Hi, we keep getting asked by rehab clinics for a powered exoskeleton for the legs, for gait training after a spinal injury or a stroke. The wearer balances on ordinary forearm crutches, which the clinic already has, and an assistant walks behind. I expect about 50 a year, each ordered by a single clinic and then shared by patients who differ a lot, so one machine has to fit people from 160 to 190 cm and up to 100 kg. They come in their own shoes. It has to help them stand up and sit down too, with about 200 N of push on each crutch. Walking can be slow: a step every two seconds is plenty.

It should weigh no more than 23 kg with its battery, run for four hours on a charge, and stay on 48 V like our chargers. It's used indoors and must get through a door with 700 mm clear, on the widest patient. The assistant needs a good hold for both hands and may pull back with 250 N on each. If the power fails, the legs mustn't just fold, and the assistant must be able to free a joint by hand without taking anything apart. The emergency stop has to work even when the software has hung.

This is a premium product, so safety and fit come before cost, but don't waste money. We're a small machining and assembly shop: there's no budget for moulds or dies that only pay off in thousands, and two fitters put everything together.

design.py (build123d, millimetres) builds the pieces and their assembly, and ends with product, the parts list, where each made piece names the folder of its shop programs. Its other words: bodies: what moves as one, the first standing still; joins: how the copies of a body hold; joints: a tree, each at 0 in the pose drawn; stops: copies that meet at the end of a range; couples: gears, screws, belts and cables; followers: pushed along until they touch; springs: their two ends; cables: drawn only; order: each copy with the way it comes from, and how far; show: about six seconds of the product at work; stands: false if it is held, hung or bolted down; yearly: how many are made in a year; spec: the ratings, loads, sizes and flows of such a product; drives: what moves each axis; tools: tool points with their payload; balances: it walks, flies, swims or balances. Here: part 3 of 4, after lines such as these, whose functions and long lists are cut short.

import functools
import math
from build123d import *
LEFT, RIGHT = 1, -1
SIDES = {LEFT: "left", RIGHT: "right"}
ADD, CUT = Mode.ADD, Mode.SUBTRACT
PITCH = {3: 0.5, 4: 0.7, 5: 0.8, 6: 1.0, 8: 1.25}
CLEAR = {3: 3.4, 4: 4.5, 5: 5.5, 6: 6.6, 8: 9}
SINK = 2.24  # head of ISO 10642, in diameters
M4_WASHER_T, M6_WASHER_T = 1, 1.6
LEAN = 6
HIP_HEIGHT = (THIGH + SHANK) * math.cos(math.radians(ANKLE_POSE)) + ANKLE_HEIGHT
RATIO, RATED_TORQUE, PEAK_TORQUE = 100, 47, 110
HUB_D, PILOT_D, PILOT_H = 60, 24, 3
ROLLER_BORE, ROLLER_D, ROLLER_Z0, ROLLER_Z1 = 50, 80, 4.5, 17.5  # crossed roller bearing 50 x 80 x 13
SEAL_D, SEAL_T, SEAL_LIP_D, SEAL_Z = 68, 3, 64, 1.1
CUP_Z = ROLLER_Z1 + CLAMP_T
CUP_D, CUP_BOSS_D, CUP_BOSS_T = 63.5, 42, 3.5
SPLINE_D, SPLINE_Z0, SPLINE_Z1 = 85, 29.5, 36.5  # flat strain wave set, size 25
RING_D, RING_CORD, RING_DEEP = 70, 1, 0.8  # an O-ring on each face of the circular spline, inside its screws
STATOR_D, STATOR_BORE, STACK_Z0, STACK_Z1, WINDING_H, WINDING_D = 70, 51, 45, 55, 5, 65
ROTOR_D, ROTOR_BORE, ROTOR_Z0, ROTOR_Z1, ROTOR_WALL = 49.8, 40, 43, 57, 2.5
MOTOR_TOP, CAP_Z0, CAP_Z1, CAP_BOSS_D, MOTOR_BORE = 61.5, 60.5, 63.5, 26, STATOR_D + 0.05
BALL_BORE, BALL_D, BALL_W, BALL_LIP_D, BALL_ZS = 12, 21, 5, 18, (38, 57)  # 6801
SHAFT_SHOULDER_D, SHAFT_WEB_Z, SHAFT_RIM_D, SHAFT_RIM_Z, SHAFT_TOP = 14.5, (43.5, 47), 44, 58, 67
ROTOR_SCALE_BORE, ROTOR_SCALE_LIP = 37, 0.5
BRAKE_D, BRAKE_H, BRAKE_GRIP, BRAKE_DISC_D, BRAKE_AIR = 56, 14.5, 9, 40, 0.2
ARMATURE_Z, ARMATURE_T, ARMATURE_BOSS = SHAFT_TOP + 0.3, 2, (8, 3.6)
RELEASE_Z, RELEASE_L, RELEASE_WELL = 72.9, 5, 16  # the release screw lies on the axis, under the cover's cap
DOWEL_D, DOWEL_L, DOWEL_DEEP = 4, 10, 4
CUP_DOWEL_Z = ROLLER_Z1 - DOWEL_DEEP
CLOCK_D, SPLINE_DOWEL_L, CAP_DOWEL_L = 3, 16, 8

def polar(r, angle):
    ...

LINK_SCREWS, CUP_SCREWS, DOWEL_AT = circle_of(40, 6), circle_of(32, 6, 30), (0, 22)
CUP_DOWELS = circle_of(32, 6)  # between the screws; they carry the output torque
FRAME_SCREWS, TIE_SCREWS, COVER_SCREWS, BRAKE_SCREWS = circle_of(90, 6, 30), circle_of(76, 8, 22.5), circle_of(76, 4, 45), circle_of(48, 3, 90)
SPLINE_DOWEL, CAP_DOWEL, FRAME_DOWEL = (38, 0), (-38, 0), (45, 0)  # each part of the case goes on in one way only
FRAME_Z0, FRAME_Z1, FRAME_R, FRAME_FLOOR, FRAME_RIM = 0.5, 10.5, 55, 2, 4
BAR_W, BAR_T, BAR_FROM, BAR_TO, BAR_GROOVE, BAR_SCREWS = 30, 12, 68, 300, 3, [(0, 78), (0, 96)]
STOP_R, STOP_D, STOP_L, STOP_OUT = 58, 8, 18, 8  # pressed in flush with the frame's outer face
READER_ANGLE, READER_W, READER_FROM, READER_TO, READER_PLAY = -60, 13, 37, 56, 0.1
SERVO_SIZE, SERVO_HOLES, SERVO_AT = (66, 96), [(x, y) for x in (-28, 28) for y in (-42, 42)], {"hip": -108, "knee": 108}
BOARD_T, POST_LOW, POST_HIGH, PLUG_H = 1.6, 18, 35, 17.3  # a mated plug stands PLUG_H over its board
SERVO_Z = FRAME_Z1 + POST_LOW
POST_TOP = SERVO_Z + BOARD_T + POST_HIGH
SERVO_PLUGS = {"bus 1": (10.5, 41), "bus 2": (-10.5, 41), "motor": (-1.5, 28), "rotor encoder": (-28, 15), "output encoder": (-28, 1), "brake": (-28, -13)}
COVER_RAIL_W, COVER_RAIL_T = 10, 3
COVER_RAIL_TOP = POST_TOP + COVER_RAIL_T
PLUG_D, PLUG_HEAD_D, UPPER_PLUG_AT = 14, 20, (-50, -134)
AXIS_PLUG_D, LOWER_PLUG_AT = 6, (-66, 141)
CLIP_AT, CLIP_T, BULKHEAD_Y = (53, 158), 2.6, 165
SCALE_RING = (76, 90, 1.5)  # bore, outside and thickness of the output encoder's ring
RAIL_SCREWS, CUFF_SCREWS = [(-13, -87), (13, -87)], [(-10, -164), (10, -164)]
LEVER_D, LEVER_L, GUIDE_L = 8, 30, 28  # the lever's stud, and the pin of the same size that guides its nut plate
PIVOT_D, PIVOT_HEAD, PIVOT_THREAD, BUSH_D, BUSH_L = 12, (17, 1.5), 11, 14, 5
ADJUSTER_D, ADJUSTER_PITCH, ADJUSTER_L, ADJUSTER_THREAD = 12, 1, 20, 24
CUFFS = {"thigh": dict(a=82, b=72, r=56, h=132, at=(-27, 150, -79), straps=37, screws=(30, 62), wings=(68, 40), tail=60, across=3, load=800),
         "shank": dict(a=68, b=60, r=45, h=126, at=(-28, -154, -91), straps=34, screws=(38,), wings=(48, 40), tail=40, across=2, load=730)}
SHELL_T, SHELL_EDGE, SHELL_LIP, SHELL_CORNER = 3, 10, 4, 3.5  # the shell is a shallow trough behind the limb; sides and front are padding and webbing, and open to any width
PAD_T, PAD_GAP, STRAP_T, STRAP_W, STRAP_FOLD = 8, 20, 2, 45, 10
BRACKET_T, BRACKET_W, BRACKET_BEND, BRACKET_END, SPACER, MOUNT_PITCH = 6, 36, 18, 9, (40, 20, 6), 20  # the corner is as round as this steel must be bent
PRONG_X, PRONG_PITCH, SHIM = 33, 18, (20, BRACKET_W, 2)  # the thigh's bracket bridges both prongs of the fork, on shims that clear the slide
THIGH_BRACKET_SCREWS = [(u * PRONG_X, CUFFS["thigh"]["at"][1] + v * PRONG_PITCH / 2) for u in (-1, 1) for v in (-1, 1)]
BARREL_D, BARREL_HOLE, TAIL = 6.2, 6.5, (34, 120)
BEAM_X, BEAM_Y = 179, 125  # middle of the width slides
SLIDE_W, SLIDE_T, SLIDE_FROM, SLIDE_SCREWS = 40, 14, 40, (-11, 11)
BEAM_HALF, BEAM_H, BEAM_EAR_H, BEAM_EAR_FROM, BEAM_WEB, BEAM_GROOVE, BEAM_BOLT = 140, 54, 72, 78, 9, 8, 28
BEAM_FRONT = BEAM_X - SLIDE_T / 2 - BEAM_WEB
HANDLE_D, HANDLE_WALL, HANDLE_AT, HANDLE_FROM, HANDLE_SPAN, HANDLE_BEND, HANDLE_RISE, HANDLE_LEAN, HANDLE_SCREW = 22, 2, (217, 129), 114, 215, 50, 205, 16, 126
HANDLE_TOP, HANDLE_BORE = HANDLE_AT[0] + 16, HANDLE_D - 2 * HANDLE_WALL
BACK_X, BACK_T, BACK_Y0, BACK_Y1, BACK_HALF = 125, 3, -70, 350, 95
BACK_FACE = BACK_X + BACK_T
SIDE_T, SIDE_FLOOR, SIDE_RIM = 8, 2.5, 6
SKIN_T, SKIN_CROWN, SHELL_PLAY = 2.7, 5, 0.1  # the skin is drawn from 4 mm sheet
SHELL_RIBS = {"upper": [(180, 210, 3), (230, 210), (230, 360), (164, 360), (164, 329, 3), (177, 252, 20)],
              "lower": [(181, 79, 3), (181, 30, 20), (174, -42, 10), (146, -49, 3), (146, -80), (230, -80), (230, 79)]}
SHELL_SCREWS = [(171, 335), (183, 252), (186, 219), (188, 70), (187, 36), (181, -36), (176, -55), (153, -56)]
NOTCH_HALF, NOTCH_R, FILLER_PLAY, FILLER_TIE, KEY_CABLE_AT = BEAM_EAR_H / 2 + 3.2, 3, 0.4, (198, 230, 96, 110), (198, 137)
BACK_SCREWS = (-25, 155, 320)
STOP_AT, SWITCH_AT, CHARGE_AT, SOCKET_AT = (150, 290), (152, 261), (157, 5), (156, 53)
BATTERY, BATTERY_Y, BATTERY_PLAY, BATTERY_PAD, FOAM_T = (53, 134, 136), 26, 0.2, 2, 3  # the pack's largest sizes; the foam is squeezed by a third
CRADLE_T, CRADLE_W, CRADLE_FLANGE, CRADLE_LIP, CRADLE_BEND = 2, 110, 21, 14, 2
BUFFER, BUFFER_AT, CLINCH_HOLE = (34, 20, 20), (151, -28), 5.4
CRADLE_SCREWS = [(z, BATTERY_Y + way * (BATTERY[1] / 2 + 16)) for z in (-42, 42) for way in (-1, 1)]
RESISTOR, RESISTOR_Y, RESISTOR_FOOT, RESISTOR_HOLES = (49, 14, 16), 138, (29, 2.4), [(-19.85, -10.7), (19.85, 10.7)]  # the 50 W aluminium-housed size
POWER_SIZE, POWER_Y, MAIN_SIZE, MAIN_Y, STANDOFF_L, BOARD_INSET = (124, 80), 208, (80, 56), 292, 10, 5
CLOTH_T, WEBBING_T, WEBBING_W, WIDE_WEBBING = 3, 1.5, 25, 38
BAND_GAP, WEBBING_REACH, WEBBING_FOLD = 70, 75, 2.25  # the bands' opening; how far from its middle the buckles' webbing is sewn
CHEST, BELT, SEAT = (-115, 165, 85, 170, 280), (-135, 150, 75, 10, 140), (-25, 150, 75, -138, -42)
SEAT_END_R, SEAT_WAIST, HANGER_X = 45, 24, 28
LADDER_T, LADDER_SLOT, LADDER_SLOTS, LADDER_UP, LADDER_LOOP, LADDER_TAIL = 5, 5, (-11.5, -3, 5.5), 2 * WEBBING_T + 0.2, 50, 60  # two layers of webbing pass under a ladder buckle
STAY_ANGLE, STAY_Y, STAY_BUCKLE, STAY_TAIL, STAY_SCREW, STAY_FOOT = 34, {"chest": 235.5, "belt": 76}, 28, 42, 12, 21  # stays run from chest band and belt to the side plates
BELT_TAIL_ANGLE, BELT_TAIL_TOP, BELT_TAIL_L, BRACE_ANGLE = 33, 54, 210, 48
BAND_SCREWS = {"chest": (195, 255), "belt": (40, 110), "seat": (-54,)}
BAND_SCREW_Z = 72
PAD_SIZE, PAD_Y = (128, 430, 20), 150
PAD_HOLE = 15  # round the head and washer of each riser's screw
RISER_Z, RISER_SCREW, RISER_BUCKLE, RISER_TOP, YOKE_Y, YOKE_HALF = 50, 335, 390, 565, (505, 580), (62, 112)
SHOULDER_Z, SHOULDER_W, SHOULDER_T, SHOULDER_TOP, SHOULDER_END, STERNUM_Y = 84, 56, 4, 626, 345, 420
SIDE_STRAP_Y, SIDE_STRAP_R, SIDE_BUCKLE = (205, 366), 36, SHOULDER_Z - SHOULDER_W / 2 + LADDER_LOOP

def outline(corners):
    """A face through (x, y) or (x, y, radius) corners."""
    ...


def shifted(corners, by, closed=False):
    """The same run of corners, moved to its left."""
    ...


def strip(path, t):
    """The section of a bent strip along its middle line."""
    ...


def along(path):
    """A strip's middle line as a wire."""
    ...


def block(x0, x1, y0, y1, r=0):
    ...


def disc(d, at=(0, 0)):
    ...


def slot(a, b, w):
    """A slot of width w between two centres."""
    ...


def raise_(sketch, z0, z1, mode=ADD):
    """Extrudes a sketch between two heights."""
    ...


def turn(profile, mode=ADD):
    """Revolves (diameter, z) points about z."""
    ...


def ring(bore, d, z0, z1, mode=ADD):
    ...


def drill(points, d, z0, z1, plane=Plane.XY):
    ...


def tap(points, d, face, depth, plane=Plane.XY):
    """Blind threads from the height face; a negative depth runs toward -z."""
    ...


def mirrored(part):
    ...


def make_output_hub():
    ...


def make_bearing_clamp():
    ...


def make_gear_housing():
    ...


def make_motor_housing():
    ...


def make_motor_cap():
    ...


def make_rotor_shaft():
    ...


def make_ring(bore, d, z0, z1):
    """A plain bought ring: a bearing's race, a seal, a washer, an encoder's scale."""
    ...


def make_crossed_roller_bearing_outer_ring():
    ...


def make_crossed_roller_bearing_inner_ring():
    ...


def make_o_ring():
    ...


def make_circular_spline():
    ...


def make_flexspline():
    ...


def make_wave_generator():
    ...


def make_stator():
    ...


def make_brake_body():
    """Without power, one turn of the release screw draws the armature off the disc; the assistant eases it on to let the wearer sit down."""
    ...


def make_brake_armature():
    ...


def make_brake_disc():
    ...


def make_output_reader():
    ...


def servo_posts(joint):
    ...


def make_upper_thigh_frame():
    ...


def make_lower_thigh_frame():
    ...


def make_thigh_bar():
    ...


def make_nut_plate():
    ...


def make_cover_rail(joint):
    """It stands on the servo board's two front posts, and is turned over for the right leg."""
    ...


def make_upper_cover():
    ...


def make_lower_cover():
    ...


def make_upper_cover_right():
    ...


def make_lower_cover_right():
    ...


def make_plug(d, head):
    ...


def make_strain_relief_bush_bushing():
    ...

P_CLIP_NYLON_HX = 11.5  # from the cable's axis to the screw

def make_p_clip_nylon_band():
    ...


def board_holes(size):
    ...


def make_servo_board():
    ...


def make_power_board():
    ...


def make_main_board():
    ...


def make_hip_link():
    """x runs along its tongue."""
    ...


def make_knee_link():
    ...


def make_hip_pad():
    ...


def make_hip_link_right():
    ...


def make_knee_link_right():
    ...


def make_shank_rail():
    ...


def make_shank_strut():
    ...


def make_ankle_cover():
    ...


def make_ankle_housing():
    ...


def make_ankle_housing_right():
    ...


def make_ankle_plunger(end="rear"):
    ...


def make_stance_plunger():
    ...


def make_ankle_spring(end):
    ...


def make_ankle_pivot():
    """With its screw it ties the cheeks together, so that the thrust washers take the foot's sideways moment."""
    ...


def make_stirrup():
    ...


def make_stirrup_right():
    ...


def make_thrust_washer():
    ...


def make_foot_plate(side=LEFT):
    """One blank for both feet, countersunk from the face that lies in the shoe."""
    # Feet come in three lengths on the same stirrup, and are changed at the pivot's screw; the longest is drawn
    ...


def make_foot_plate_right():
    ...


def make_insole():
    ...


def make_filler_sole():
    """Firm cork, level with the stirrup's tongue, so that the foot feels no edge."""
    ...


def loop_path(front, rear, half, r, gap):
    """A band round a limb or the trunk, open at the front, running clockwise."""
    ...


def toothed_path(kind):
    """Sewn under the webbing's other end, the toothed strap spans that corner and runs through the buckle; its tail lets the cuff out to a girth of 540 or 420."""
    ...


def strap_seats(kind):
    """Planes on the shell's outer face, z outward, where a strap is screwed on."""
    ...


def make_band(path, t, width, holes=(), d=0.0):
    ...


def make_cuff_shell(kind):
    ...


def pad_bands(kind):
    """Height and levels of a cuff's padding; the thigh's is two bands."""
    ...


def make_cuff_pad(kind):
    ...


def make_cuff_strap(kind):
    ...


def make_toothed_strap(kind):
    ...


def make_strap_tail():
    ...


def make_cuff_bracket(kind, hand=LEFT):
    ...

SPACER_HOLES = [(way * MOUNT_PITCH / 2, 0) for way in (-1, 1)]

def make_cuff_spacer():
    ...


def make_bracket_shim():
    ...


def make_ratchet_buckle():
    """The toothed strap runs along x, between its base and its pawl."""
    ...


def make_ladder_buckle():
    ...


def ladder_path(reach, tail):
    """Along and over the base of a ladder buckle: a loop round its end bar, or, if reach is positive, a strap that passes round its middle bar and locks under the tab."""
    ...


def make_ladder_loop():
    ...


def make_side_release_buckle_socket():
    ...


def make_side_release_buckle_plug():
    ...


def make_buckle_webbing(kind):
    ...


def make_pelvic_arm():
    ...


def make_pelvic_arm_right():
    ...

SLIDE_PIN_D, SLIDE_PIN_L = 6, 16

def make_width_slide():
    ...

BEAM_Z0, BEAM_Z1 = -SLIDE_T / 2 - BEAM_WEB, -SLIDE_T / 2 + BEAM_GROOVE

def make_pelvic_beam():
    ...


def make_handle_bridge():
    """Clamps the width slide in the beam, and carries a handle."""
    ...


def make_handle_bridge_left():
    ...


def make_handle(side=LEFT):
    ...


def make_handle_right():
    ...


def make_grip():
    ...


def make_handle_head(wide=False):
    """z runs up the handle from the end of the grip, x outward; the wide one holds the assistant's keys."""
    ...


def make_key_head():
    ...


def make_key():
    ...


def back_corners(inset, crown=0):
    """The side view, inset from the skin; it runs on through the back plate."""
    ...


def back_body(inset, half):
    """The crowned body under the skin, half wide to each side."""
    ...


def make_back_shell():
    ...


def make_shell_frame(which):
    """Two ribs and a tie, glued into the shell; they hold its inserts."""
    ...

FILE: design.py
def make_shell_filler():
    """Glued into the shell; its two wings close the side plates' notches round the beam and the width slides."""
    ear, bar = BEAM_EAR_H / 2 + FILLER_PLAY, SLIDE_W / 2 + FILLER_PLAY
    half = [(230, NOTCH_HALF - FILLER_PLAY), (BEAM_FRONT + NOTCH_R, NOTCH_HALF - FILLER_PLAY), (BEAM_FRONT + NOTCH_R, ear), (BEAM_X + BEAM_Z1 + FILLER_PLAY, ear), (BEAM_X + BEAM_Z1 + FILLER_PLAY, bar), (BEAM_X + SLIDE_T / 2 + FILLER_PLAY, bar)]
    wing = outline([(x, BEAM_Y + y) for x, y in half] + [(x, BEAM_Y - y) for x, y in half[::-1]])
    with BuildPart() as filler:
        raise_(block(*FILLER_TIE), -BACK_HALF + 1, BACK_HALF - 1)
        for side in (-1, 1):
            raise_(wing, *sorted((side * (BACK_HALF - SIDE_T), side * BACK_HALF)))
        add(back_body(SKIN_T, BACK_HALF + 1), mode=Mode.INTERSECT)
        raise_(slot((BEAM_X, KEY_CABLE_AT[1]), KEY_CABLE_AT, 4), -BACK_HALF, SIDE_T - BACK_HALF, CUT)  # for the keys' cable
        for y in (BEAM_Y - BEAM_BOLT, BEAM_Y + BEAM_BOLT):  # for the heads of the beam's screws
            raise_(block(BEAM_X, BEAM_X + BEAM_Z1 + 4 + FILLER_PLAY, y - 4, y + 4), -BACK_HALF, BACK_HALF, CUT)
    return filler.part


def shell_screws(which):
    return [p for p in SHELL_SCREWS if (p[1] > BEAM_Y) == (which == "upper")]


@functools.cache
def make_side_plate(switches=False):
    """z runs outward from its inner face; the right one carries the stop button, the main switch and the charging socket."""
    edge = (outline(back_corners(SKIN_T + 0.4)) & block(BACK_FACE, 300, BACK_Y0, BACK_Y1)).faces()[0]
    with BuildPart() as plate:
        raise_(edge, 0, SIDE_T)
        raise_(block(BEAM_FRONT, 300, BEAM_Y - NOTCH_HALF, BEAM_Y + NOTCH_HALF, NOTCH_R), 0, SIDE_T, CUT)
        for y0, y1, x1 in ((BACK_SCREWS[0] + 7, STAY_Y["belt"] - 7, 179), (BACK_SCREWS[1] + 16, BACK_SCREWS[2] - 7, 172)):
            raise_(block(BACK_FACE + SIDE_RIM, x1, y0, y1, 8), 0, SIDE_T - SIDE_FLOOR, CUT)
        drill(SHELL_SCREWS, CLEAR[3], 0, SIDE_T)
        drill([stay_layout(band)[2] for band in STAY_Y], 4, 0, SIDE_T)
        drill([SOCKET_AT], 16.2, 0, SIDE_T)
        if switches:
            drill([STOP_AT, SWITCH_AT, CHARGE_AT], 16.2, 0, SIDE_T)
        tap([(y, SIDE_T / 2) for y in BACK_SCREWS], 4, BACK_FACE, 9, Plane.YZ)
        tap([(BEAM_Y + way * BEAM_BOLT, SIDE_T / 2) for way in (-1, 1)], 4, BEAM_FRONT, -10, Plane.YZ)
    return plate.part


def make_side_plate_right():
    return mirrored(make_side_plate(switches=True))


RESISTOR_STUDS = [(x, RESISTOR_Y + y) for x, y in RESISTOR_HOLES]


def back_plate_holes():
    """Holes for screws, clinch nuts and standoffs, across and up."""
    clear = [(side * (BACK_HALF - SIDE_T / 2), y) for side in (-1, 1) for y in BACK_SCREWS]
    nuts = [(side * BAND_SCREW_Z, y) for side in (-1, 1) for ys in BAND_SCREWS.values() for y in ys] + [(side * RISER_Z, RISER_SCREW) for side in (-1, 1)]
    standoffs = [(x, y0 + y) for size, y0 in ((POWER_SIZE, POWER_Y), (MAIN_SIZE, MAIN_Y)) for x, y in board_holes(size)]
    return clear, nuts, standoffs


def make_back_plate():
    clear, nuts, standoffs = back_plate_holes()
    with BuildPart() as plate:
        raise_(block(-BACK_HALF - 3, BACK_HALF + 3, BACK_Y0, BACK_Y1, 5), 0, BACK_T)
        drill(clear, CLEAR[4], 0, BACK_T)
        drill(nuts, CLINCH_HOLE, 0, BACK_T)
        drill(CRADLE_SCREWS, 4, 0, BACK_T)
        drill(RESISTOR_STUDS, 3, 0, BACK_T)
        drill(standoffs, 4.2, 0, BACK_T)
    return plate.part


def cradle_layout():
    """x to the rear from the back plate, y from the battery's middle."""
    t, r = CRADLE_T, CRADLE_BEND + CRADLE_T / 2
    y, x = BATTERY[1] / 2 + BATTERY_PLAY + t / 2, 2 * BATTERY_PAD + BATTERY[0] + t / 2
    path = [(x, y - CRADLE_LIP), (x, y, r), (t / 2, y, r), (t / 2, y + CRADLE_FLANGE)]
    return path, [Plane((t / 2, v - BATTERY_Y, u), z_dir=(1, 0, 0)) for u, v in CRADLE_SCREWS if v > BATTERY_Y]


def make_battery_cradle():
    """One of two: with the lower one off, the battery slides down from under the upper lip before it meets the studs, and lifts out."""
    path, holes = cradle_layout()
    return make_band(path, CRADLE_T, CRADLE_W, holes, CLEAR[4])


def make_pad(w, h, t, r=8):
    with BuildPart() as pad:
        raise_(block(-w / 2, w / 2, -h / 2, h / 2, r), 0, t)
    return pad.part


def make_battery_pad():
    return make_pad(CRADLE_W - 6, CRADLE_LIP - 6, FOAM_T, 3)


def make_battery_buffer():
    return make_pad(*BUFFER, 3)


def make_battery():
    with BuildPart() as battery:
        Box(BATTERY[2], BATTERY[1], BATTERY[0], align=(Align.CENTER, Align.CENTER, Align.MIN))
        fillet(battery.edges(), 4)
    return battery.part


def make_brake_resistor():
    (length, w, h), (foot, t) = RESISTOR, RESISTOR_FOOT
    with BuildPart() as resistor:
        extrude(Plane.YZ * outline([(-w / 2, 0), (w / 2, 0), (w / 2, h, 5), (-w / 2, h, 5)]), length / 2, both=True)
        for x, y in RESISTOR_HOLES:
            raise_(block(2 * x - math.copysign(length / 2, x), math.copysign(length / 2, x), 0, math.copysign(foot / 2, y)), 0, t)
        drill(RESISTOR_HOLES, 3.2, 0, t)
        extrude(Plane.YZ * disc(2, (0, h / 2)), length / 2 + 10, both=True)  # terminals
    return resistor.part


def make_turned(profile):
    """A bought round part, from (diameter, z) points."""
    with BuildPart() as part:
        turn(profile)
    return part.part


def panel_part(deep, front):
    """A part for a 16 mm panel hole: its threaded body behind z = 0, and its front."""
    return make_turned([(0, -deep), (15, -deep), (15, -10), (16, -10), (16, 0), *front])


def make_panel_nut():
    with BuildPart() as nut:
        with BuildSketch():
            RegularPolygon(9.5, 6, major_radius=False)
            Circle(8, mode=CUT)
        extrude(amount=3)
    return nut.part


def make_leg_plug():
    with BuildPart() as plug:
        turn([(0, 12), (12, 12), (12, 4), (18, 4), (18, 16), (16, 17), (16, 30), (11, 38), (0, 38)])
    return plug.part


# ---------------------------------------------------------------- corset and harness: x to the rear, y across, z up
def trunk_path(size, out=-CLOTH_T / 2):
    front, half, r = size[:3]
    loop = shifted(loop_path(front, BACK_X, half, r, BAND_GAP), out)
    return [(front, loop[2][1]), loop[2], loop[3], (front, loop[3][1])] if size is SEAT else loop


def trunk_holes(name, size):
    return [Plane((BACK_X, side * BAND_SCREW_Z, y - (size[3] + size[4]) / 2), z_dir=(1, 0, 0)) for side in (-1, 1) for y in BAND_SCREWS[name]]


TRUNK_BANDS = {"chest": CHEST, "belt": BELT, "seat": SEAT}


def make_trunk_band(name):
    size = TRUNK_BANDS[name]
    return make_band(trunk_path(size), CLOTH_T, size[4] - size[3], trunk_holes(name, size), CLEAR[4])


def seat_arch():
    """What is cut out of the seat strap's lower edge between the buttocks, seen from behind."""
    half, low = SEAT[1] - SEAT[2] - 1, (SEAT[3] - SEAT[4]) / 2
    return outline([(-half, low - 5), (half, low - 5), (half, low), (50, low, 45), (0, -low - SEAT_WAIST, 30), (-50, low, 45), (-half, low)])

def make_seat_strap():
    half = (SEAT[4] - SEAT[3]) / 2
    with BuildPart() as strap:
        add(make_trunk_band("seat"))
        extrude(Plane.XZ * outline([(SEAT[0], -half, SEAT_END_R), (2 * BACK_X, -half), (2 * BACK_X, half), (SEAT[0], half, SEAT_END_R)]), 2 * SEAT[1], both=True, mode=Mode.INTERSECT)
        extrude(Plane.YZ.offset(BACK_X) * seat_arch(), 2 * CLOTH_T, both=True, mode=CUT)
    return strap.part


def make_back_pad():
    with BuildPart() as pad:
        add(make_pad(*PAD_SIZE, 30))
        drill([(s * RISER_Z, RISER_SCREW - PAD_Y) for s in SIDES], PAD_HOLE, 0, PAD_SIZE[2])
    return pad.part


HANGER = (WIDE_WEBBING, BELT[3] - SEAT[4] + 70, WEBBING_T)


def make_hanger():
    return make_pad(*HANGER, 3)


def make_belt_tail():
    return make_pad(WEBBING_W, BELT_TAIL_L, WEBBING_T, 3)


def stay_layout(band):
    """Where a stay's buckle lies, how far it is from there to the side plate, and the screw that holds the stay on that plate."""
    (half, r), (cos, sin) = TRUNK_BANDS[band][1:3], polar(1, STAY_ANGLE)
    out = r + WEBBING_T * (band == "chest")  # the side strap passes under it
    x, y = BACK_X - r + out * sin + STAY_BUCKLE * cos, half - r + out * cos - STAY_BUCKLE * sin
    run = (y - BACK_HALF) / sin
    return (x, y), run, (x + run * cos + STAY_SCREW, STAY_Y[band])


def stay_path(band):
    """Its middle line, and its screw hole."""
    run, low, (cos, sin) = stay_layout(band)[1], WEBBING_T / 2, polar(1, STAY_ANGLE)
    bend = run - low * math.tan(math.radians(STAY_ANGLE / 2))
    path = [(bend + STAY_FOOT * cos, low + STAY_FOOT * sin), (bend, low, 4), *ladder_path(bend, STAY_TAIL)[1:]]
    return path, [Plane((run + STAY_SCREW * cos, STAY_SCREW * sin, 0), z_dir=(-sin, cos, 0))]


def make_stay(band):
    path, holes = stay_path(band)
    return make_band(path, WEBBING_T, WEBBING_W, holes, CLEAR[4])


YOKE_X = BACK_X - LADDER_UP - CLOTH_T
RISER_PATH = ladder_path(RISER_TOP - RISER_BUCKLE, LADDER_TAIL)


def riser_loop_path():
    """Its middle line, and the screw hole in each of its two layers."""
    screw = RISER_SCREW - RISER_BUCKLE
    path = ladder_path(screw - 15, screw - 15)
    return path, [Plane((screw, end[1], 0), z_dir=(0, 1, 0)) for end in (path[0], path[-1])]


def make_riser_loop():
    path, holes = riser_loop_path()
    return make_band(path, WEBBING_T, WEBBING_W, holes, CLEAR[4])


def make_riser():
    return make_band(RISER_PATH, WEBBING_T, WEBBING_W)


def make_yoke():
    (y0, y1), (low, high) = YOKE_Y, YOKE_HALF
    with BuildPart() as yoke:
        raise_(outline([(-low, y0, 10), (low, y0, 10), (high, y1 - 30, 10), (high, y1, 4), (-high, y1, 4), (-high, y1 - 30, 10)]), 0, CLOTH_T)
    return yoke.part


def shoulder_path():
    """Seen from the side: x to the rear, y up."""
    rear, front = YOKE_X - SHOULDER_T / 2, CHEST[0] + SHOULDER_T / 2
    return [(rear, YOKE_Y[1] - 32), (rear, SHOULDER_TOP - 28, 40), (25, SHOULDER_TOP, 120), (-70, SHOULDER_TOP - 36, 90), (front, 490, 150), (front, SHOULDER_END)]


def make_shoulder_strap():
    return make_band(shoulder_path(), SHOULDER_T, SHOULDER_W)


def side_strap_path():
    """It runs round the chest band, from the back under the arm; and on, level, through the buckle on the shoulder strap."""
    loop = trunk_path(CHEST, WEBBING_T / 2)
    slant = CHEST[2] * math.tan(math.radians(25))
    start = (BACK_X - CHEST[2] + slant + 45 * math.cos(math.radians(50)), loop[2][1] - 45 * math.sin(math.radians(50)))
    threaded = [(CHEST[0] - over, SIDE_BUCKLE + run, *r) for run, over, *r in ladder_path(20, LADDER_TAIL)]
    return [start, (BACK_X - CHEST[2] + slant, loop[2][1], loop[2][2]), (*loop[1][:2], SIDE_STRAP_R), threaded[0]], threaded


def side_strap_edges(share, length):
    """Its lower and upper edge; it rises along a parabola."""
    low, high = SIDE_STRAP_Y
    middle, half = high - (high - low) * (1 - share) ** 2, WEBBING_W / 2 * math.hypot(1, 2 * (high - low) * (1 - share) / length)
    return middle - half, middle + half


@functools.cache
def make_side_strap():
    rising, threaded = side_strap_path()
    path = along(rising)
    with BuildPart() as strap:
        shares = [k / 40 for k in range(41)]
        loft([Plane(path @ s, x_dir=(0, 0, 1), z_dir=path % s) * block(*side_strap_edges(s, path.length), -WEBBING_T / 2, WEBBING_T / 2) for s in shares])
        raise_(strip(threaded, WEBBING_T), *side_strap_edges(1, path.length))
    return strap.part


def make_side_strap_left():
    return mirror(make_side_strap(), Plane.XZ)


# ---------------------------------------------------------------- bought parts
def make_cam_lever():
    with BuildPart() as lever:
        turn([(0, -LEVER_L), (LEVER_D, -LEVER_L), (LEVER_D, 0), (20, 0), (20, 3.5), (9, 3.5), (9, 9), (0, 9)])
        with Locations((0, 0, 13)):
            Cylinder(9.5, 18, rotation=(0, 90, 0))
        extrude(Plane.YZ * strip([(0, 19), (-30, 16, 50), (-58, 9, 30), (-79, 14)], 4.5), 7.5, both=True)
    return lever.part


def make_adjuster():
    with BuildPart() as screw:
        turn([(0, 0), (ADJUSTER_D - 1.2, 0), (ADJUSTER_D, 0.6), (ADJUSTER_D, ADJUSTER_L - 0.6), (ADJUSTER_D - 1.2, ADJUSTER_L), (0, ADJUSTER_L)])
        with BuildSketch(Plane.XY.offset(ADJUSTER_L)):
            RegularPolygon(3, 6, major_radius=False)
        extrude(amount=-6, mode=CUT)
    return screw.part


def make_sleeve_nut():
    with BuildPart() as nut:
        turn([(5, -1.8), (14, -1.8), (14, 0), (BARREL_D, 0), (BARREL_D, 5), (5, 5)])
        raise_(block(-8, 8, -0.6, 0.6), -1.8, -1, CUT)
    return nut.part


def make_lock_nut(d, flats, h):
    with BuildPart() as nut:
        with BuildSketch():
            RegularPolygon(flats / 2, 6, major_radius=False)
        extrude(amount=0.64 * h)
        turn([(0, 0.64 * h), (flats - 0.4, 0.64 * h), (0.8 * flats, h), (0, h)])
        drill([(0, 0)], d, 0, h)
    return nut.part


def make_stud(d, length):
    return make_turned([(0, 0), (d, 0), (d, length - 0.5), (d - 0.9, length), (0, length)])


def make_post(length):
    """A hexagon standoff with an M3 stud below and an M3 hole above."""
    with BuildPart() as post:
        with BuildSketch():
            RegularPolygon(2.75, 6, major_radius=False)
        extrude(amount=length)
        ring(0, 3, -6, 0)
        drill([(0, 0)], 3, length - 9, length)
    return post.part


def make_dowel(d, length):
    c = d / 10
    return make_turned([(0, 0), (d - 2 * c, 0), (d, c), (d, length - c), (d - 2 * c, length), (0, length)])


def make_screw(kind, d, length):
    key, shank = {3: 2, 4: 2.5, 5: 3, 6: 4}.get(d, 2), [(0, -length), (0.8 * d, -length), (d, 0.1 * d - length)]
    with BuildPart() as screw:
        if kind == "cap":
            head, top = {3: 5.5, 4: 7, 5: 8.5, 6: 10}[d], d
            turn(shank + [(d, 0), (head, 0), (head, 0.9 * d), (head - 0.2 * d, top), (0, top)])
        elif kind == "sunk":
            top = 0
            turn(shank + [(d, -(SINK - 1) * d / 2), (SINK * d, 0), (0, 0)])
        else:
            head, top = (15, 2.6) if kind == "truss" else ({3: 5.7, 4: 7.6, 5: 9.5, 6: 10.5}.get(d, 5.6), 0.55 * d)
            turn(shank + [(d, 0), (head, 0), (head, 0.15 * top), (0.88 * head, 0.45 * top), (0.68 * head, 0.78 * top), (0.42 * head, top), (0, top)])
        with BuildSketch(Plane.XY.offset(top)):
            RegularPolygon(key / 2, 6, major_radius=False)
        extrude(amount=-0.4 * d, mode=CUT)
    return screw.part


# ---------------------------------------------------------------- the pieces
PIECES, MAKERS = {}, {}
BLACK, PLASTIC, CLOTH, STEEL = "black anodised", "black plastic", "black fabric", "bright steel"
AL6061, AL7075, AL5052, STAINLESS = "aluminium 6061-T6", "aluminium 7075-T6", "aluminium 5052-H32", "stainless steel 304"
ALLOY_STEEL = "alloy steel 42CrMo4"  # as sold, about 30 HRC
HARD_PLATE = "wear steel 450 HB"  # sold hardened through, yield 1200 MPa


def made(name, maker, material, finish, **more):
    MAKERS[name], PIECES[name] = maker, {"folder": name.lower().replace(" ", "_"), "material": material, "finish": finish, **more}


def bought(name, maker, what, material=None, finish=None, grams=None, **more):
    MAKERS[name], PIECES[name] = maker, {"bought": what, **{k: v for k, v in dict(material=material, finish=finish, grams=grams).items() if v}, **more}


def thread(male, d, z0, z1, pitch=None):
    return {"male": male, "d": d, "pitch": pitch or PITCH[d], "from": [0, 0, z0], "to": [0, 0, z1]}


of = functools.partial
made("Output hub", make_output_hub, AL7075, "grey anodised")
made("Bearing clamp", make_bearing_clamp, ALLOY_STEEL, STEEL)
made("Gear housing", make_gear_housing, AL7075, "aluminium")
made("Motor housing", make_motor_housing, AL6061, "aluminium")
made("Motor cap", make_motor_cap, AL7075, "aluminium")
made("Rotor shaft", make_rotor_shaft, ALLOY_STEEL, STEEL)
made("Upper thigh frame", make_upper_thigh_frame, AL7075, BLACK)
made("Lower thigh frame", make_lower_thigh_frame, AL7075, BLACK)
made("Thigh bar", make_thigh_bar, AL7075, BLACK)
made("Nut plate", make_nut_plate, STAINLESS, STEEL)
made("Upper cover left", make_upper_cover, "PA12", PLASTIC)
made("Upper cover right", make_upper_cover_right, "PA12", PLASTIC)
made("Lower cover left", make_lower_cover, "PA12", PLASTIC)
made("Lower cover right", make_lower_cover_right, "PA12", PLASTIC)
made("Cover rail upper", of(make_cover_rail, "hip"), AL6061, "aluminium")
made("Cover rail lower", of(make_cover_rail, "knee"), AL6061, "aluminium")
made("Servo board", make_servo_board, "FR4", "green")
made("Power board", make_power_board, "FR4", "green")
made("Main board", make_main_board, "FR4", "green")
made("Hip link left", make_hip_link, AL7075, BLACK)
made("Hip link right", make_hip_link_right, AL7075, BLACK)
made("Hip pad", make_hip_pad, "foam", "black foam")
made("Knee link left", make_knee_link, AL7075, BLACK)
made("Knee link right", make_knee_link_right, AL7075, BLACK)
made("Shank rail", make_shank_rail, AL7075, BLACK)
made("Shank strut", make_shank_strut, AL7075, BLACK)
made("Ankle housing", make_ankle_housing, AL7075, BLACK)
made("Ankle housing right", make_ankle_housing_right, AL7075, BLACK)
made("Ankle cover", make_ankle_cover, AL6061, BLACK)
made("Ankle pivot", make_ankle_pivot, ALLOY_STEEL, "blackened steel")
made("Stirrup left", make_stirrup, HARD_PLATE, "blackened steel")
made("Stirrup right", make_stirrup_right, HARD_PLATE, "blackened steel")
made("Ankle plunger", make_ankle_plunger, ALLOY_STEEL, "blackened steel")
made("Stance plunger", make_stance_plunger, ALLOY_STEEL, "blackened steel")
made("Thrust washer", make_thrust_washer, "acetal (POM)", PLASTIC)
for end in ("front", "rear"):
    made(f"Ankle spring {end}", of(make_ankle_spring, end), "spring steel", STEEL)
made("Foot plate left", make_foot_plate, AL7075, BLACK)
made("Foot plate right", make_foot_plate_right, AL7075, BLACK)
made("Insole", make_insole, "foam", "dark grey foam")
made("Filler sole", make_filler_sole, "cork", "dark grey rubber")
for limb in CUFFS:
    made(f"{limb.title()} cuff shell", of(make_cuff_shell, limb), AL6061, BLACK)
    made(f"{limb.title()} cuff pad", of(make_cuff_pad, limb), "foam", "black foam")
    made(f"{limb.title()} cuff strap", of(make_cuff_strap, limb), "fabric", CLOTH)
    made(f"{limb.title()} cuff bracket", of(make_cuff_bracket, limb), HARD_PLATE, "black paint")
made("Shank cuff bracket right", of(make_cuff_bracket, "shank", RIGHT), HARD_PLATE, "black paint")
made("Strap tail", make_strap_tail, "fabric", CLOTH)
made("Cuff spacer", make_cuff_spacer, AL5052, BLACK)
made("Bracket shim", make_bracket_shim, AL7075, BLACK)
made("Pelvic arm left", make_pelvic_arm, AL7075, BLACK)
made("Pelvic arm right", make_pelvic_arm_right, AL7075, BLACK)
made("Width slide", make_width_slide, AL7075, BLACK)
made("Pelvic beam", make_pelvic_beam, AL7075, BLACK)
made("Handle bridge left", make_handle_bridge_left, AL7075, BLACK)
made("Handle bridge right", make_handle_bridge, AL7075, BLACK)
made("Handle left", make_handle, STAINLESS, "black paint")
made("Handle right", make_handle_right, STAINLESS, "black paint")
made("Handle head", make_handle_head, "PA12", PLASTIC)
made("Key head", make_key_head, "PA12", PLASTIC)
made("Back shell", make_back_shell, "ABS V0", "#55555c paint")
for part in SHELL_RIBS:
    made(f"Shell frame {part}", of(make_shell_frame, part), "PA12", PLASTIC)
made("Shell filler", make_shell_filler, "PA12", PLASTIC)
made("Side plate left", make_side_plate, AL6061, BLACK)
made("Side plate right", make_side_plate_right, AL6061, BLACK)
made("Back plate", make_back_plate, AL6061, BLACK)
made("Battery cradle", make_battery_cradle, AL5052, "aluminium")
made("Battery pad", make_battery_pad, "foam", "black foam")
made("Battery buffer", make_battery_buffer, "foam", "black foam")
made("Chest band", of(make_trunk_band, "chest"), "fabric", CLOTH)
made("Pelvic belt", of(make_trunk_band, "belt"), "fabric", CLOTH)
made("Seat strap", make_seat_strap, "fabric", CLOTH)
made("Back pad", make_back_pad, "foam", "black foam")
made("Hanger strap", make_hanger, "fabric", CLOTH)
made("Belt tail", make_belt_tail, "fabric", CLOTH)
made("Riser strap", make_riser, "fabric", CLOTH)
made("Riser loop", make_riser_loop, "fabric", CLOTH)
made("Ladder loop", make_ladder_loop, "fabric", CLOTH)
for part in STAY_Y:
    made(f"{part.title()} stay", of(make_stay, part), "fabric", CLOTH)
made("Yoke", make_yoke, "fabric", CLOTH)
made("Shoulder strap", make_shoulder_strap, "fabric", CLOTH)
for part in ("loop", "strap"):
    made(f"Buckle {part}", of(make_buckle_webbing, part), "fabric", CLOTH)
made("Side strap left", make_side_strap_left, "fabric", CLOTH)
made("Side strap right", make_side_strap, "fabric", CLOTH)

REDUCER = "strain wave reducer, flat component set 25 with dowel holes, 100 to 1, 47 N m, 110 N m peak"
MOTOR = "frameless torque motor 70 x 10, bore 40, 48 V, 0.75 N m, with winding thermistor"
ROLLER = "crossed roller bearing 50 x 80 x 13, split outer ring, width ground to 0.01, 20.9 kN"
BRAKE = "spring-applied shaft-end brake with central release screw, slim, 1.3 N m, 24 V 7 W, 56 x 14.5"
ROTOR_ENCODER, OUTPUT_ENCODER = "magnetic encoder ring and reader 44, absolute 17 bit, SSI on RS-422, 5 V 130 mA", "magnetic encoder ring and reader 90, absolute 19 bit, SSI on RS-422, 5 V 130 mA"
BUCKLE = "side-release buckle 38 mm, acetal, black"
bought("Circular spline", make_circular_spline, REDUCER, "cast iron", "grey steel", 130)
bought("Flexspline", make_flexspline, REDUCER, "alloy steel", STEEL, 45)
bought("Wave generator", make_wave_generator, REDUCER, "bearing steel", STEEL, 85)
bought("Stator", make_stator, MOTOR, "laminated silicon steel, copper", "copper", 192)
bought("Rotor", of(make_ring, ROTOR_BORE, ROTOR_D, ROTOR_Z0, ROTOR_Z1), MOTOR, "steel ring with neodymium magnets", "nickel", 72)
bought("Output bearing outer ring", make_crossed_roller_bearing_outer_ring, ROLLER, "bearing steel", STEEL, 156.8)
bought("Output bearing inner ring", make_crossed_roller_bearing_inner_ring, ROLLER, "bearing steel", STEEL, 113.2)
bought("Motor bearing outer ring", of(make_ring, 15.4, BALL_D, 0, BALL_W), "BEARING 6801")
bought("Motor bearing inner ring", of(make_ring, BALL_BORE, 14.9, 0, BALL_W), "BEARING 6801")
bought("Brake body", make_brake_body, BRAKE, "mild steel S235", "zinc steel", 139)
bought("Brake armature", make_brake_armature, BRAKE, "mild steel S235", "zinc steel", 20, threads=[thread(False, 4, ARMATURE_Z + ARMATURE_BOSS[1], ARMATURE_Z)])
bought("Brake release screw", of(make_screw, "button", 4, RELEASE_L), BRAKE, "alloy steel", STEEL, 1, threads=[thread(True, 4, 0, -RELEASE_L)])
bought("Brake disc", make_brake_disc, BRAKE, "friction lining on steel", "black", 10)
bought("Rotor encoder ring", of(make_ring, ROTOR_SCALE_BORE, SHAFT_RIM_D, SHAFT_RIM_Z, SHAFT_RIM_Z + 0.7), ROTOR_ENCODER, "steel", "black", 3)
bought("Rotor encoder reader", of(make_ring, CAP_BOSS_D + 0.1, 44, CAP_Z0 - 1.5, CAP_Z0), ROTOR_ENCODER, "FR4", "green", 4)
bought("Output encoder ring", of(make_ring, SCALE_RING[0], SCALE_RING[1], -SCALE_RING[2], 0), OUTPUT_ENCODER, "steel", "black", 16)
bought("Output encoder reader", make_output_reader, OUTPUT_ENCODER, "potted FR4", "green", 3)
bought("Output seal", of(make_ring, HUB_D, SEAL_D, SEAL_Z, SEAL_Z + SEAL_T), "shaft seal 60 x 68 x 3, single lip, NBR", "rubber NBR", "black rubber", 4)
bought("Housing seal", make_o_ring, f"ORING {RING_D - 2 * RING_CORD}x{RING_CORD}")
bought("Large washer", of(make_ring, 4.3, 12, 0, M4_WASHER_T), "large washer M4, DIN 9021", "steel", "zinc steel", 0.8)
bought("Washer M6", of(make_ring, 6.4, 12, 0, M6_WASHER_T), "ISO7089 M6")
for name, d, length in (("Hub dowel", DOWEL_D, DOWEL_L), ("Spline dowel", CLOCK_D, SPLINE_DOWEL_L), ("Cap dowel", CLOCK_D, CAP_DOWEL_L), ("Stop pin", STOP_D, STOP_L),
                        ("Guide pin", LEVER_D, GUIDE_L), ("Slide stop pin", SLIDE_PIN_D, SLIDE_PIN_L)):
    bought(name, of(make_dowel, d, length), f"hardened dowel pin {d} m6 x {length}, steel, ISO 8734", "hardened steel, 60 HRC", "ground steel", round(0.0062 * d * d * length, 1))
bought("Ankle bush", of(make_ring, PIVOT_D + 0.04, BUSH_D + 0.05, -BUSH_L / 2, BUSH_L / 2), "wrapped composite bush 12 x 14 x 5", "steel with bronze and PTFE lining", "bronze", 1.5)
bought("Ankle adjuster", make_adjuster, "socket set screw M12 x 1 x 20, flat point, 45H, with nylon locking patch", "alloy steel", "zinc steel", 15, threads=[thread(True, ADJUSTER_D, ADJUSTER_L, 0, ADJUSTER_PITCH)])
for name, length in (("Board post", POST_LOW), ("Cover post", POST_HIGH)):
    bought(name, of(make_post, length), f"hexagon standoff M3 x {length}, male and female", "brass", "nickel", length / 5, threads=[thread(True, 3, 0, -6), thread(False, 3, length, length - 9)])
bought("Service plug", of(make_plug, PLUG_D, PLUG_HEAD_D), "snap-in cap for a 14 mm hole, head 20", "PA6", "chrome", 1)
bought("Axis plug", of(make_plug, AXIS_PLUG_D, 10), "snap-in cap for a 6 mm hole, head 10", "PA6", "chrome", 0.3)
bought("Strain relief bushing", make_strain_relief_bush_bushing, "split strain relief bushing, hole 19 x 17.4, round cord 7.2", "pa6", PLASTIC, 4)
bought("Cable clip", make_p_clip_nylon_band, "nylon P-clip 7 mm, 10 wide, M4, black", "pa6", PLASTIC, 0.7, flexible=True)
bought("Tube bush", of(make_turned, [(15, -1.5), (HANDLE_D, -1.5), (HANDLE_D, 0), (HANDLE_BORE, 0), (HANDLE_BORE, 6), (15, 6)]), "ribbed cable bush for tube 22 x 2, bore 15", "pa6", PLASTIC, 1)
bought("Washer M4", of(make_ring, 4.3, 9, 0, 0.8), "ISO7089 M4")
bought("Cam lever", make_cam_lever, "cam clamping lever M8 x 30, handle 79, 8 kN", "steel", "black paint", 65, threads=[thread(True, LEVER_D, -8, -LEVER_L)])
bought("Sleeve nut", make_sleeve_nut, "slotted sleeve nut M5 x 5, flat head 14", "steel", "nickel", 2, threads=[thread(False, 5, 5, -1.8)])
bought("Strap screw", of(make_screw, "truss", 5, 6), "truss head screw M5 x 6, head 15", "stainless steel", STEEL, 3.5, threads=[thread(True, 5, 0, -6)])
bought("Ratchet buckle", make_ratchet_buckle, "ratchet buckle 25 mm", "PA6", PLASTIC, 18)
for limb in CUFFS:
    bought(f"{limb.title()} toothed strap", of(make_toothed_strap, limb), f"toothed strap for ratchet buckles, 22 x {round(along(toothed_path(limb)).length, -1):.0f}", "TPU", PLASTIC, 10)
bought("Buckle socket", make_side_release_buckle_socket, BUCKLE, "pom", PLASTIC, 6.4)
bought("Buckle plug", make_side_release_buckle_plug, BUCKLE, "pom", PLASTIC, 5.6)
bought("Ladder buckle", make_ladder_buckle, "ladder buckle with thumb tab, for 25 mm webbing", "pom", PLASTIC, 4)
bought("Grip", make_grip, "ribbed handlebar grip sleeve, 22 mm bore", "rubber", "#1d2430 rubber", 75)
bought("Key", make_key, "sealed push button 12 mm, 1 NO, 24 V", "stainless steel", STEEL, 6)
bought("Battery", make_battery, "lithium-ion battery pack 13S3P, 48 V 10.2 Ah, 30 A, with protection board and thermistor", "lithium-ion cells in shrink sleeve", "blue plastic", 2100)
bought("Brake resistor", make_brake_resistor, "aluminium-housed wirewound resistor 15 ohm 50 W", "aluminium", "gold anodised", 32)
bought("Standoff", of(make_ring, 3, 4.2, 0, STANDOFF_L), f"STANDOFF M3x{STANDOFF_L}")
bought("Insert", of(make_ring, 3, 4, -6, 0), "INSERT M3x6")
bought("Short insert", of(make_ring, 3, 4, -4, 0), "INSERT M3x4")
bought("Clinch nut", of(make_turned, [(4, -0.9), (CLINCH_HOLE, -0.9), (CLINCH_HOLE, 0), (7.9, 0), (7.9, 2), (4, 2)]), "CLINCH M4")
bought("Clinch stud", of(make_stud, 4, 12), "STUD M4x12")
bought("Clinch stud M3", of(make_stud, 3, 12), "STUD M3x12")
bought("Lock nut", of(make_lock_nut, 4, 7, 5), "ISO10511 M4")
bought("Lock nut M3", of(make_lock_nut, 3, 5.5, 4), "ISO10511 M3")
PANEL_THREAD = thread(True, 16, -0.5, -10, 1)
bought("Stop button", of(panel_part, 32, [(20, 0), (20, 5), (14, 5), (14, 13), (30, 13), (30, 21), (22, 26), (0, 27)]), "emergency stop button 16 mm, 30 mm head, twist release, 2 NC", "pa6", "red plastic", 16, threads=[PANEL_THREAD])
bought("Main switch", of(panel_part, 24, [(18, 0), (17, 2), (12, 2), (12, 3), (0, 3)]), "latching push switch 16 mm, 60 V 3 A", "stainless steel", STEEL, 14, threads=[PANEL_THREAD])
bought("Charging socket", of(panel_part, 14, [(20, 0), (20, 3), (12, 3), (12, 1), (0, 1)]), "panel socket 16 mm, 3 pins, keyed, 60 V 5 A", "brass", "nickel", 12, threads=[PANEL_THREAD])
bought("Leg socket", of(panel_part, 14, [(19, 0), (19, 3), (12, 3), (12, 11.8), (0, 11.8)]), "circular connector M12 hybrid, 2 power and 4 signal pins, keyed, panel, 63 V 16 A", "brass", "nickel", 18, threads=[PANEL_THREAD, thread(True, 12, 4, 11.8, 1)])
bought("Leg plug", make_leg_plug, "circular cable plug M12 hybrid, keyed, 63 V 16 A", "brass", PLASTIC, 24, threads=[thread(False, 12, 4, 12, 1)])
bought("Panel nut", make_panel_nut, "panel nut M16 x 1", "brass", "nickel", 3, threads=[thread(False, 16, 0, 3, 1)])

# ---------------------------------------------------------------- where each copy goes, and in what order
PLACES, BODIES, JOINS, JOINTS, STOPS, COUPLES, FOLLOWERS, DRIVES, SPRINGS, CABLES, TOOLS, LOADS = {}, {"pelvis": []}, [], [], [], [], [], [], [], [], [], []
UP, DOWN = (0, 0, 1), (0, 0, -1)
STANDARDS = {"cap": ("Cap screw", "ISO4762"), "button": ("Button screw", "ISO7380"), "sunk": ("Countersunk screw", "ISO10642")}


def point(frame, *at):
    return [round(v, 3) for v in (frame * Pos(*at)).position]


def way(frame, towards):
    return [round(v, 6) for v in (frame * Pos(*towards)).position - frame.position]


def put(name, body, place):
    PLACES.setdefault(name, []).append(place)
    copy = f"{name}-{len(PLACES[name])}"
    BODIES.setdefault(body, []).append(copy)
    return copy


def join(a, b, how):
    JOINS.append([a, b, how])


class Build:
    """Steps of the order of assembly; one with a name is built aside as a group."""

    def __init__(self, name=None):
        self.name, self.steps = name, []

    def first(self, copy):
        self.steps.append({"put": [copy]})
        return copy

    def fit(self, copies, frame, side, travel):
        self.steps.append({"put": [copies] if isinstance(copies, str) else list(copies), "from": way(frame, side), "travel": travel})
        return copies

    def add(self, name, body, place, side=UP, travel=60):
        return self.fit(put(name, body, place), place, side, travel)

    def wrap(self, name, body, place, how="wound"):
        self.steps.append({"put": [put(name, body, place)], "in_place": how})
        return self.steps[-1]["put"][0]

    def take(self, group, frame, side, travel):
        groups = [s for s in group.steps if "group" in s]
        self.steps += [*groups, {"group": group.name, "steps": [s for s in group.steps if "group" not in s]}]
        self.fit("@" + group.name, frame, side, travel)

    def screws(self, kind, d, length, body, frame, points, z, under=False):
        name = f"{STANDARDS[kind][0]} M{d}x{length}"
        bought(name, of(make_screw, kind, d, length), f"{STANDARDS[kind][1]} M{d}x{length}", finish=STEEL)
        return self.fit([put(name, body, frame * Pos(x, y, z) * Rot(180 * under, 0, 0)) for x, y in points], frame, DOWN if under else UP, length + 2)


def joint(name, kind, on, moves, frame, axis, span=None, **more):
    JOINTS.append({"name": name, "type": kind, "on": on, "moves": moves, "at": point(frame, 0, 0, 0), "axis": way(frame, axis), **({"range": list(span)} if span else {}), **more})


def slide(name, on, moves, frame, axis, span, clamped, ends):
    joint(name, "slide", on, moves, frame, axis, span, holds_by=clamped)
    STOPS.extend({"joint": name, "at": at, "between": pair} for at, pair in zip(span, ends))


def cable(d, *through, finish="black rubber"):
    """through: (body, frame, point, direction)."""
    CABLES.append({"d": d, "finish": finish, "through": [[body, point(frame, *at), way(frame, tuple(Vector(heading).normalized()))] for body, frame, at, heading in through]})


PELVIS = Pos(0, 0, HIP_HEIGHT) * Rot(0, -LEAN, 0)
BACK = PELVIS * Plane((BACK_X, 0, 0), x_dir=(0, 1, 0), z_dir=(1, 0, 0)).location
BEAM = BACK * Pos(0, BEAM_Y, BEAM_X - BACK_X)


def side_frame(s, out):
    return PELVIS * Plane((0, -s * out, 0), x_dir=(s, 0, 0), z_dir=(0, -s, 0)).location


def drive(name, case, output, at, out_at):
    """One drive unit, built aside; its case stands at `at`, its output at out_at."""
    spin = name + " rotor"
    unit, motor, rotor, lid = (Build(f"{name} {part}") for part in ("drive", "motor", "rotor set", "cap set"))
    housing = unit.first(put("Gear housing", case, at))
    outer, inner = unit.fit([put("Output bearing outer ring", case, at * Pos(0, 0, ROLLER_Z0)), put("Output bearing inner ring", output, out_at * Pos(0, 0, ROLLER_Z0))], at, DOWN, 20)
    hub = unit.add("Output hub", output, out_at, DOWN, 30)
    dowel = unit.add("Hub dowel", output, out_at * Pos(*DOWEL_AT, DOWEL_DEEP - DOWEL_L), DOWN, 10)
    for pin in unit.fit([put("Hub dowel", output, out_at * Pos(*p, CUP_DOWEL_Z)) for p in CUP_DOWELS], out_at, UP, 35):
        join(pin, hub, "press")
    unit.add("Bearing clamp", output, out_at * Pos(0, 0, ROLLER_Z1), UP, 30)
    cup = unit.add("Flexspline", output, out_at, UP, 30)
    unit.screws("cap", 5, 16, output, out_at, CUP_SCREWS, CUP_Z + CUP_BOSS_T)
    unit.add("Housing seal", case, at * Pos(0, 0, SPLINE_Z0 - RING_DEEP / 2), UP, 20)
    spline_dowel = unit.add("Spline dowel", case, at * Pos(*SPLINE_DOWEL, SPLINE_Z0 - DOWEL_DEEP), UP, 20)
    frame_dowel = unit.add("Hub dowel", case, at * Pos(*FRAME_DOWEL, FRAME_Z0 + 0.5), DOWN, 10)
    unit.add("Circular spline", case, at, UP, 20)

    shell = motor.first(put("Motor housing", case, at))
    stator = motor.add("Stator", case, at, UP, 30)
    cap_dowel = motor.add("Cap dowel", case, at * Pos(*CAP_DOWEL, CAP_Z1 - CAP_DOWEL_L), UP, 10)
    races = [[put("Motor bearing outer ring", case, at * Pos(0, 0, z)), put("Motor bearing inner ring", spin, at * Pos(0, 0, z))] for z in BALL_ZS]
    motor.fit(races[0], at, UP, 30)
    shaft = rotor.first(put("Rotor shaft", spin, at))
    magnets = rotor.add("Rotor", spin, at, DOWN, 30)
    scale = rotor.add("Rotor encoder ring", spin, at, UP, 15)
    motor.take(rotor, at, UP, 40)
    cap = lid.first(put("Motor cap", case, at))
    lid.fit(races[1], at, DOWN, 10)
    reader = lid.add("Rotor encoder reader", case, at, DOWN, 10)
    motor.take(lid, at, UP, 15)
    wave = motor.add("Wave generator", spin, at, DOWN, 12)
    motor.add("Large washer", spin, at * Pos(0, 0, SPLINE_Z0 - M4_WASHER_T), DOWN, 5)
    motor.screws("button", 4, 8, spin, at, [(0, 0)], SPLINE_Z0 - M4_WASHER_T, under=True)
    motor.add("Housing seal", case, at * Pos(0, 0, SPLINE_Z1 + RING_DEEP / 2), DOWN, 12)  # grease keeps it in its recess
    unit.take(motor, at, UP, 20)
    unit.screws("cap", 3, 40, case, at, TIE_SCREWS, CAP_Z1)
    unit.fit([put("Brake body", case, at), put("Brake disc", spin, at), put("Brake armature", case, at), put("Brake release screw", case, at * Pos(0, 0, RELEASE_Z + BRAKE_AIR))], at, UP, 10)
    unit.screws("cap", 3, 12, case, at, BRAKE_SCREWS, CAP_Z1 + BRAKE_GRIP)
    for a, b in ((outer, housing), (inner, hub), (dowel, hub), (spline_dowel, housing), (frame_dowel, housing), (cap_dowel, shell), (races[0][0], shell), (races[0][1], shaft), (races[1][1], shaft)):
        join(a, b, "press")
    for a, b in ((races[1][0], cap), (stator, shell), (magnets, shaft), (scale, shaft), (reader, cap)):
        join(a, b, "glue")
    DRIVES.append({"joint": name, "by": [stator, magnets], "rated": RATED_TORQUE, "peak": PEAK_TORQUE, "speed": 210, "brake": True})
    COUPLES.append({"follows": spin, "drive": name, "ratio": -RATIO, "between": [wave, cup], "unit": True})
    return unit, housing

def thigh_half(build, s, which, body, output, at, out_at):
    """A thigh frame with its drive, output encoder, stop pin and servo board."""
    name, down = f"{SIDES[s]} {which}", which == "hip"
    frame = build.first(put("Upper thigh frame" if down else "Lower thigh frame", body, at))
    seat, run = at * Rot(0, 0, 0 if down else 180), -1 if down else 1
    join(build.add("Output seal", body, at, UP, 15), frame, "press")
    unit, housing = drive(name, body, output, seat, out_at)
    build.take(unit, at, UP, 25)
    build.screws("sunk", 4, 12, body, at, FRAME_SCREWS, FRAME_Z0, under=True)  # the frame clamps the bearing's outer ring, on flange sealant that is not drawn
    join(build.add("Output encoder reader", body, seat * Rot(0, 0, READER_ANGLE), DOWN, 8), housing, "glue")
    join(build.add("Stop pin", body, at * Pos(0, run * STOP_R, FRAME_Z0 - STOP_OUT), DOWN, 22), frame, "press")
    if not down:
        build.add("Thigh bar", body, at, UP, 20)
        build.screws("sunk", 6, 16, body, at, BAR_SCREWS, FRAME_Z0, under=True)
        clip = at * Pos(s * CLIP_AT[0], CLIP_AT[1], FRAME_Z1) * Rot(0, 0, 90 + 90 * s)
        build.add("Cable clip", body, clip, UP, 15)
        build.add("Washer M4", body, clip * Pos(P_CLIP_NYLON_HX, 0, CLIP_T), UP, 10)
        build.screws("button", 4, 10, body, clip, [(P_CLIP_NYLON_HX, 0)], CLIP_T + 0.8)
    posts = servo_posts(which)
    build.fit([put("Board post", body, at * Pos(x, y, FRAME_Z1)) for x, y in posts], at, UP, 10)
    board = seat * Pos(0, -abs(SERVO_AT[which]), SERVO_Z)
    build.add("Servo board", body, board, UP, 10)
    build.fit([put("Cover post", body, at * Pos(x, y, SERVO_Z + BOARD_T)) for x, y in posts if s * x < 0], at, UP, 10)
    build.screws("button", 3, 6, body, at, [p for p in posts if s * p[0] > 0], SERVO_Z + BOARD_T)
    turned_over = Pos(0, 0, COVER_RAIL_T) * Rot(0, 180, 0) if s == RIGHT else Pos(0, 0, 0)
    build.fit(put("Cover rail upper" if down else "Cover rail lower", body, at * Pos(0, 0, POST_TOP) * turned_over), at, UP, 10)
    build.screws("button", 3, 8, body, at, [p for p in posts if s * p[0] < 0], COVER_RAIL_TOP)

    def plug(which_plug):
        return body, board, (*SERVO_PLUGS[which_plug], BOARD_T + 4), DOWN
    cable(4, (body, seat, (-1.5, -WINDING_D / 2, 58), (0, -1, 0)), (body, seat, (-1.5, -66, 58), (0, -1, 0)), *plugged(body, board, "motor"))
    cable(0.4, (body, seat, (2.5, -22, CAP_Z0 - 0.4), (0, -1, 0)), (body, seat, (2.5, -25.5, CAP_Z0 - 0.3), (0, -1, 0)), (body, seat, (2.5, -29, CAP_Z0 + 0.3), (0, -1, 0)), (body, seat, (2.5, -44, CAP_Z0 + 0.3), (0, -1, 0)),
          (body, board, (2.5, 30, 33), (0, -1, 0)), (body, board, (-14, 16, 24), (-1, -0.3, -0.5)), plug("rotor encoder"), finish="amber plastic")
    cable(2, (body, seat, (*polar(READER_TO - 0.5, READER_ANGLE), 2.5), (*polar(1, READER_ANGLE), 0)), (body, seat, (*polar(READER_TO + 3, READER_ANGLE), 14), UP),
          (body, seat, (*polar(READER_TO + 3, READER_ANGLE), SERVO_Z + 4), UP), (body, board, (21, 32, 17), (-0.3, -1, 0)), (body, board, (-12, 4, 16), (-1, -0.3, 0)), plug("output encoder"), finish="grey plastic")
    cable(2, (body, seat, (-4, -BRAKE_D / 2 + 1, CAP_Z1 + 7), (0, -1, 0)), (body, board, (-4, 25, 38), (0, -1, -0.3)), (body, board, (-14, -8, 24), (-1, -0.5, -0.5)), plug("brake"), finish="red plastic")
    return frame, board


def plugged(body, board, which_plug, leaving=False):
    """A lead's way down through its plug to a servo board."""
    way_in = [(body, board, (*SERVO_PLUGS[which_plug], BOARD_T + z), UP if leaving else DOWN) for z in (PLUG_H, 4)]
    return way_in[::-1] if leaving else way_in


def cuff(build, s, kind, body, link):
    """A cuff with its bracket, screwed to the link."""
    c, title = CUFFS[kind], kind.title()
    at = link * Plane((s * c["at"][0], *c["at"][1:]), x_dir=(s, 0, 0), z_dir=(0, s, 0)).location
    if kind == "thigh":
        build.fit([put("Bracket shim", body, link * Pos(x, c["at"][1], FRAME_Z0 - SHIM[2])) for x in (-PRONG_X, PRONG_X)], link, DOWN, 10)
    build.fit(put(f"{title} cuff bracket" + " right" * (kind == "shank" and s == RIGHT), body, at), link, DOWN if kind == "thigh" else UP, 20)
    if kind == "thigh":
        build.screws("button", 5, 16, body, link, THIGH_BRACKET_SCREWS, FRAME_Z0 - SHIM[2] - BRACKET_T, under=True)
    else:
        build.fit([put("Washer M6", body, link * Pos(*p, BRACKET_T)) for p in CUFF_SCREWS], link, UP, 10)  # they keep the screws' tips off the strut
        build.screws("button", 6, 25, body, link, CUFF_SCREWS, BRACKET_T + M6_WASHER_T)
    rear = at * Plane((c["a"], 0, 0), x_dir=(0, 1, 0), z_dir=(1, 0, 0)).location
    build.add("Cuff spacer", body, rear, DOWN, 15)
    shell = build.add(f"{title} cuff shell", body, at, (-1, 0, 0), 15)
    build.fit([put("Sleeve nut", body, rear * Pos(x, y, -SHELL_T)) for x, y in SPACER_HOLES], rear, DOWN, 10)
    build.screws("button", 5, 16, body, rear, SPACER_HOLES, SPACER[2] + BRACKET_T)
    sag = 7 ** 2 / 2 / (c["r"] - SHELL_T)  # of the curved shell under a nut's head
    for level in (-c["straps"], c["straps"]):
        here = at * Pos(0, 0, level)
        strap = build.wrap(f"{title} cuff strap", body, here)
        for seat in strap_seats(kind):
            build.add("Sleeve nut", body, here * seat.location * Pos(0, 0, -SHELL_T - sag), DOWN, 10)
            build.add("Strap screw", body, here * seat.location * Pos(0, 0, STRAP_T), UP, 10)
        join(build.add("Ratchet buckle", body, here * Plane((SHELL_T - c["a"] - STRAP_T, 0, 0), x_dir=(0, -1, 0), z_dir=(-1, 0, 0)).location, UP, 10), strap, "sew")
        join(build.wrap(f"{title} toothed strap", body, here, "threaded"), strap, "sew")
        if kind == "shank" and s * level < 0:
            hanging = Plane((0, c["b"] - SHELL_T + STRAP_T, s * (STRAP_W - TAIL[1]) / 2), x_dir=(1, 0, 0), z_dir=(0, 1, 0))
            join(build.add("Strap tail", body, here * hanging.location, UP, 5), strap, "sew")
    for level in pad_bands(kind)[1]:
        join(build.wrap(f"{title} cuff pad", body, at * Pos(0, 0, level)), shell, "glue")
    TOOLS.append({"on": shell, "at": point(at, 0, 0, 0), "payload_kg": 10 if kind == "thigh" else 6})  # thigh, and shank with foot, of a 100 kg wearer, each taken at its cuff
    LOADS.append({"on": shell, "newtons": c["load"], "way": way(at, (1 if kind == "thigh" else -1, 0, 0))})
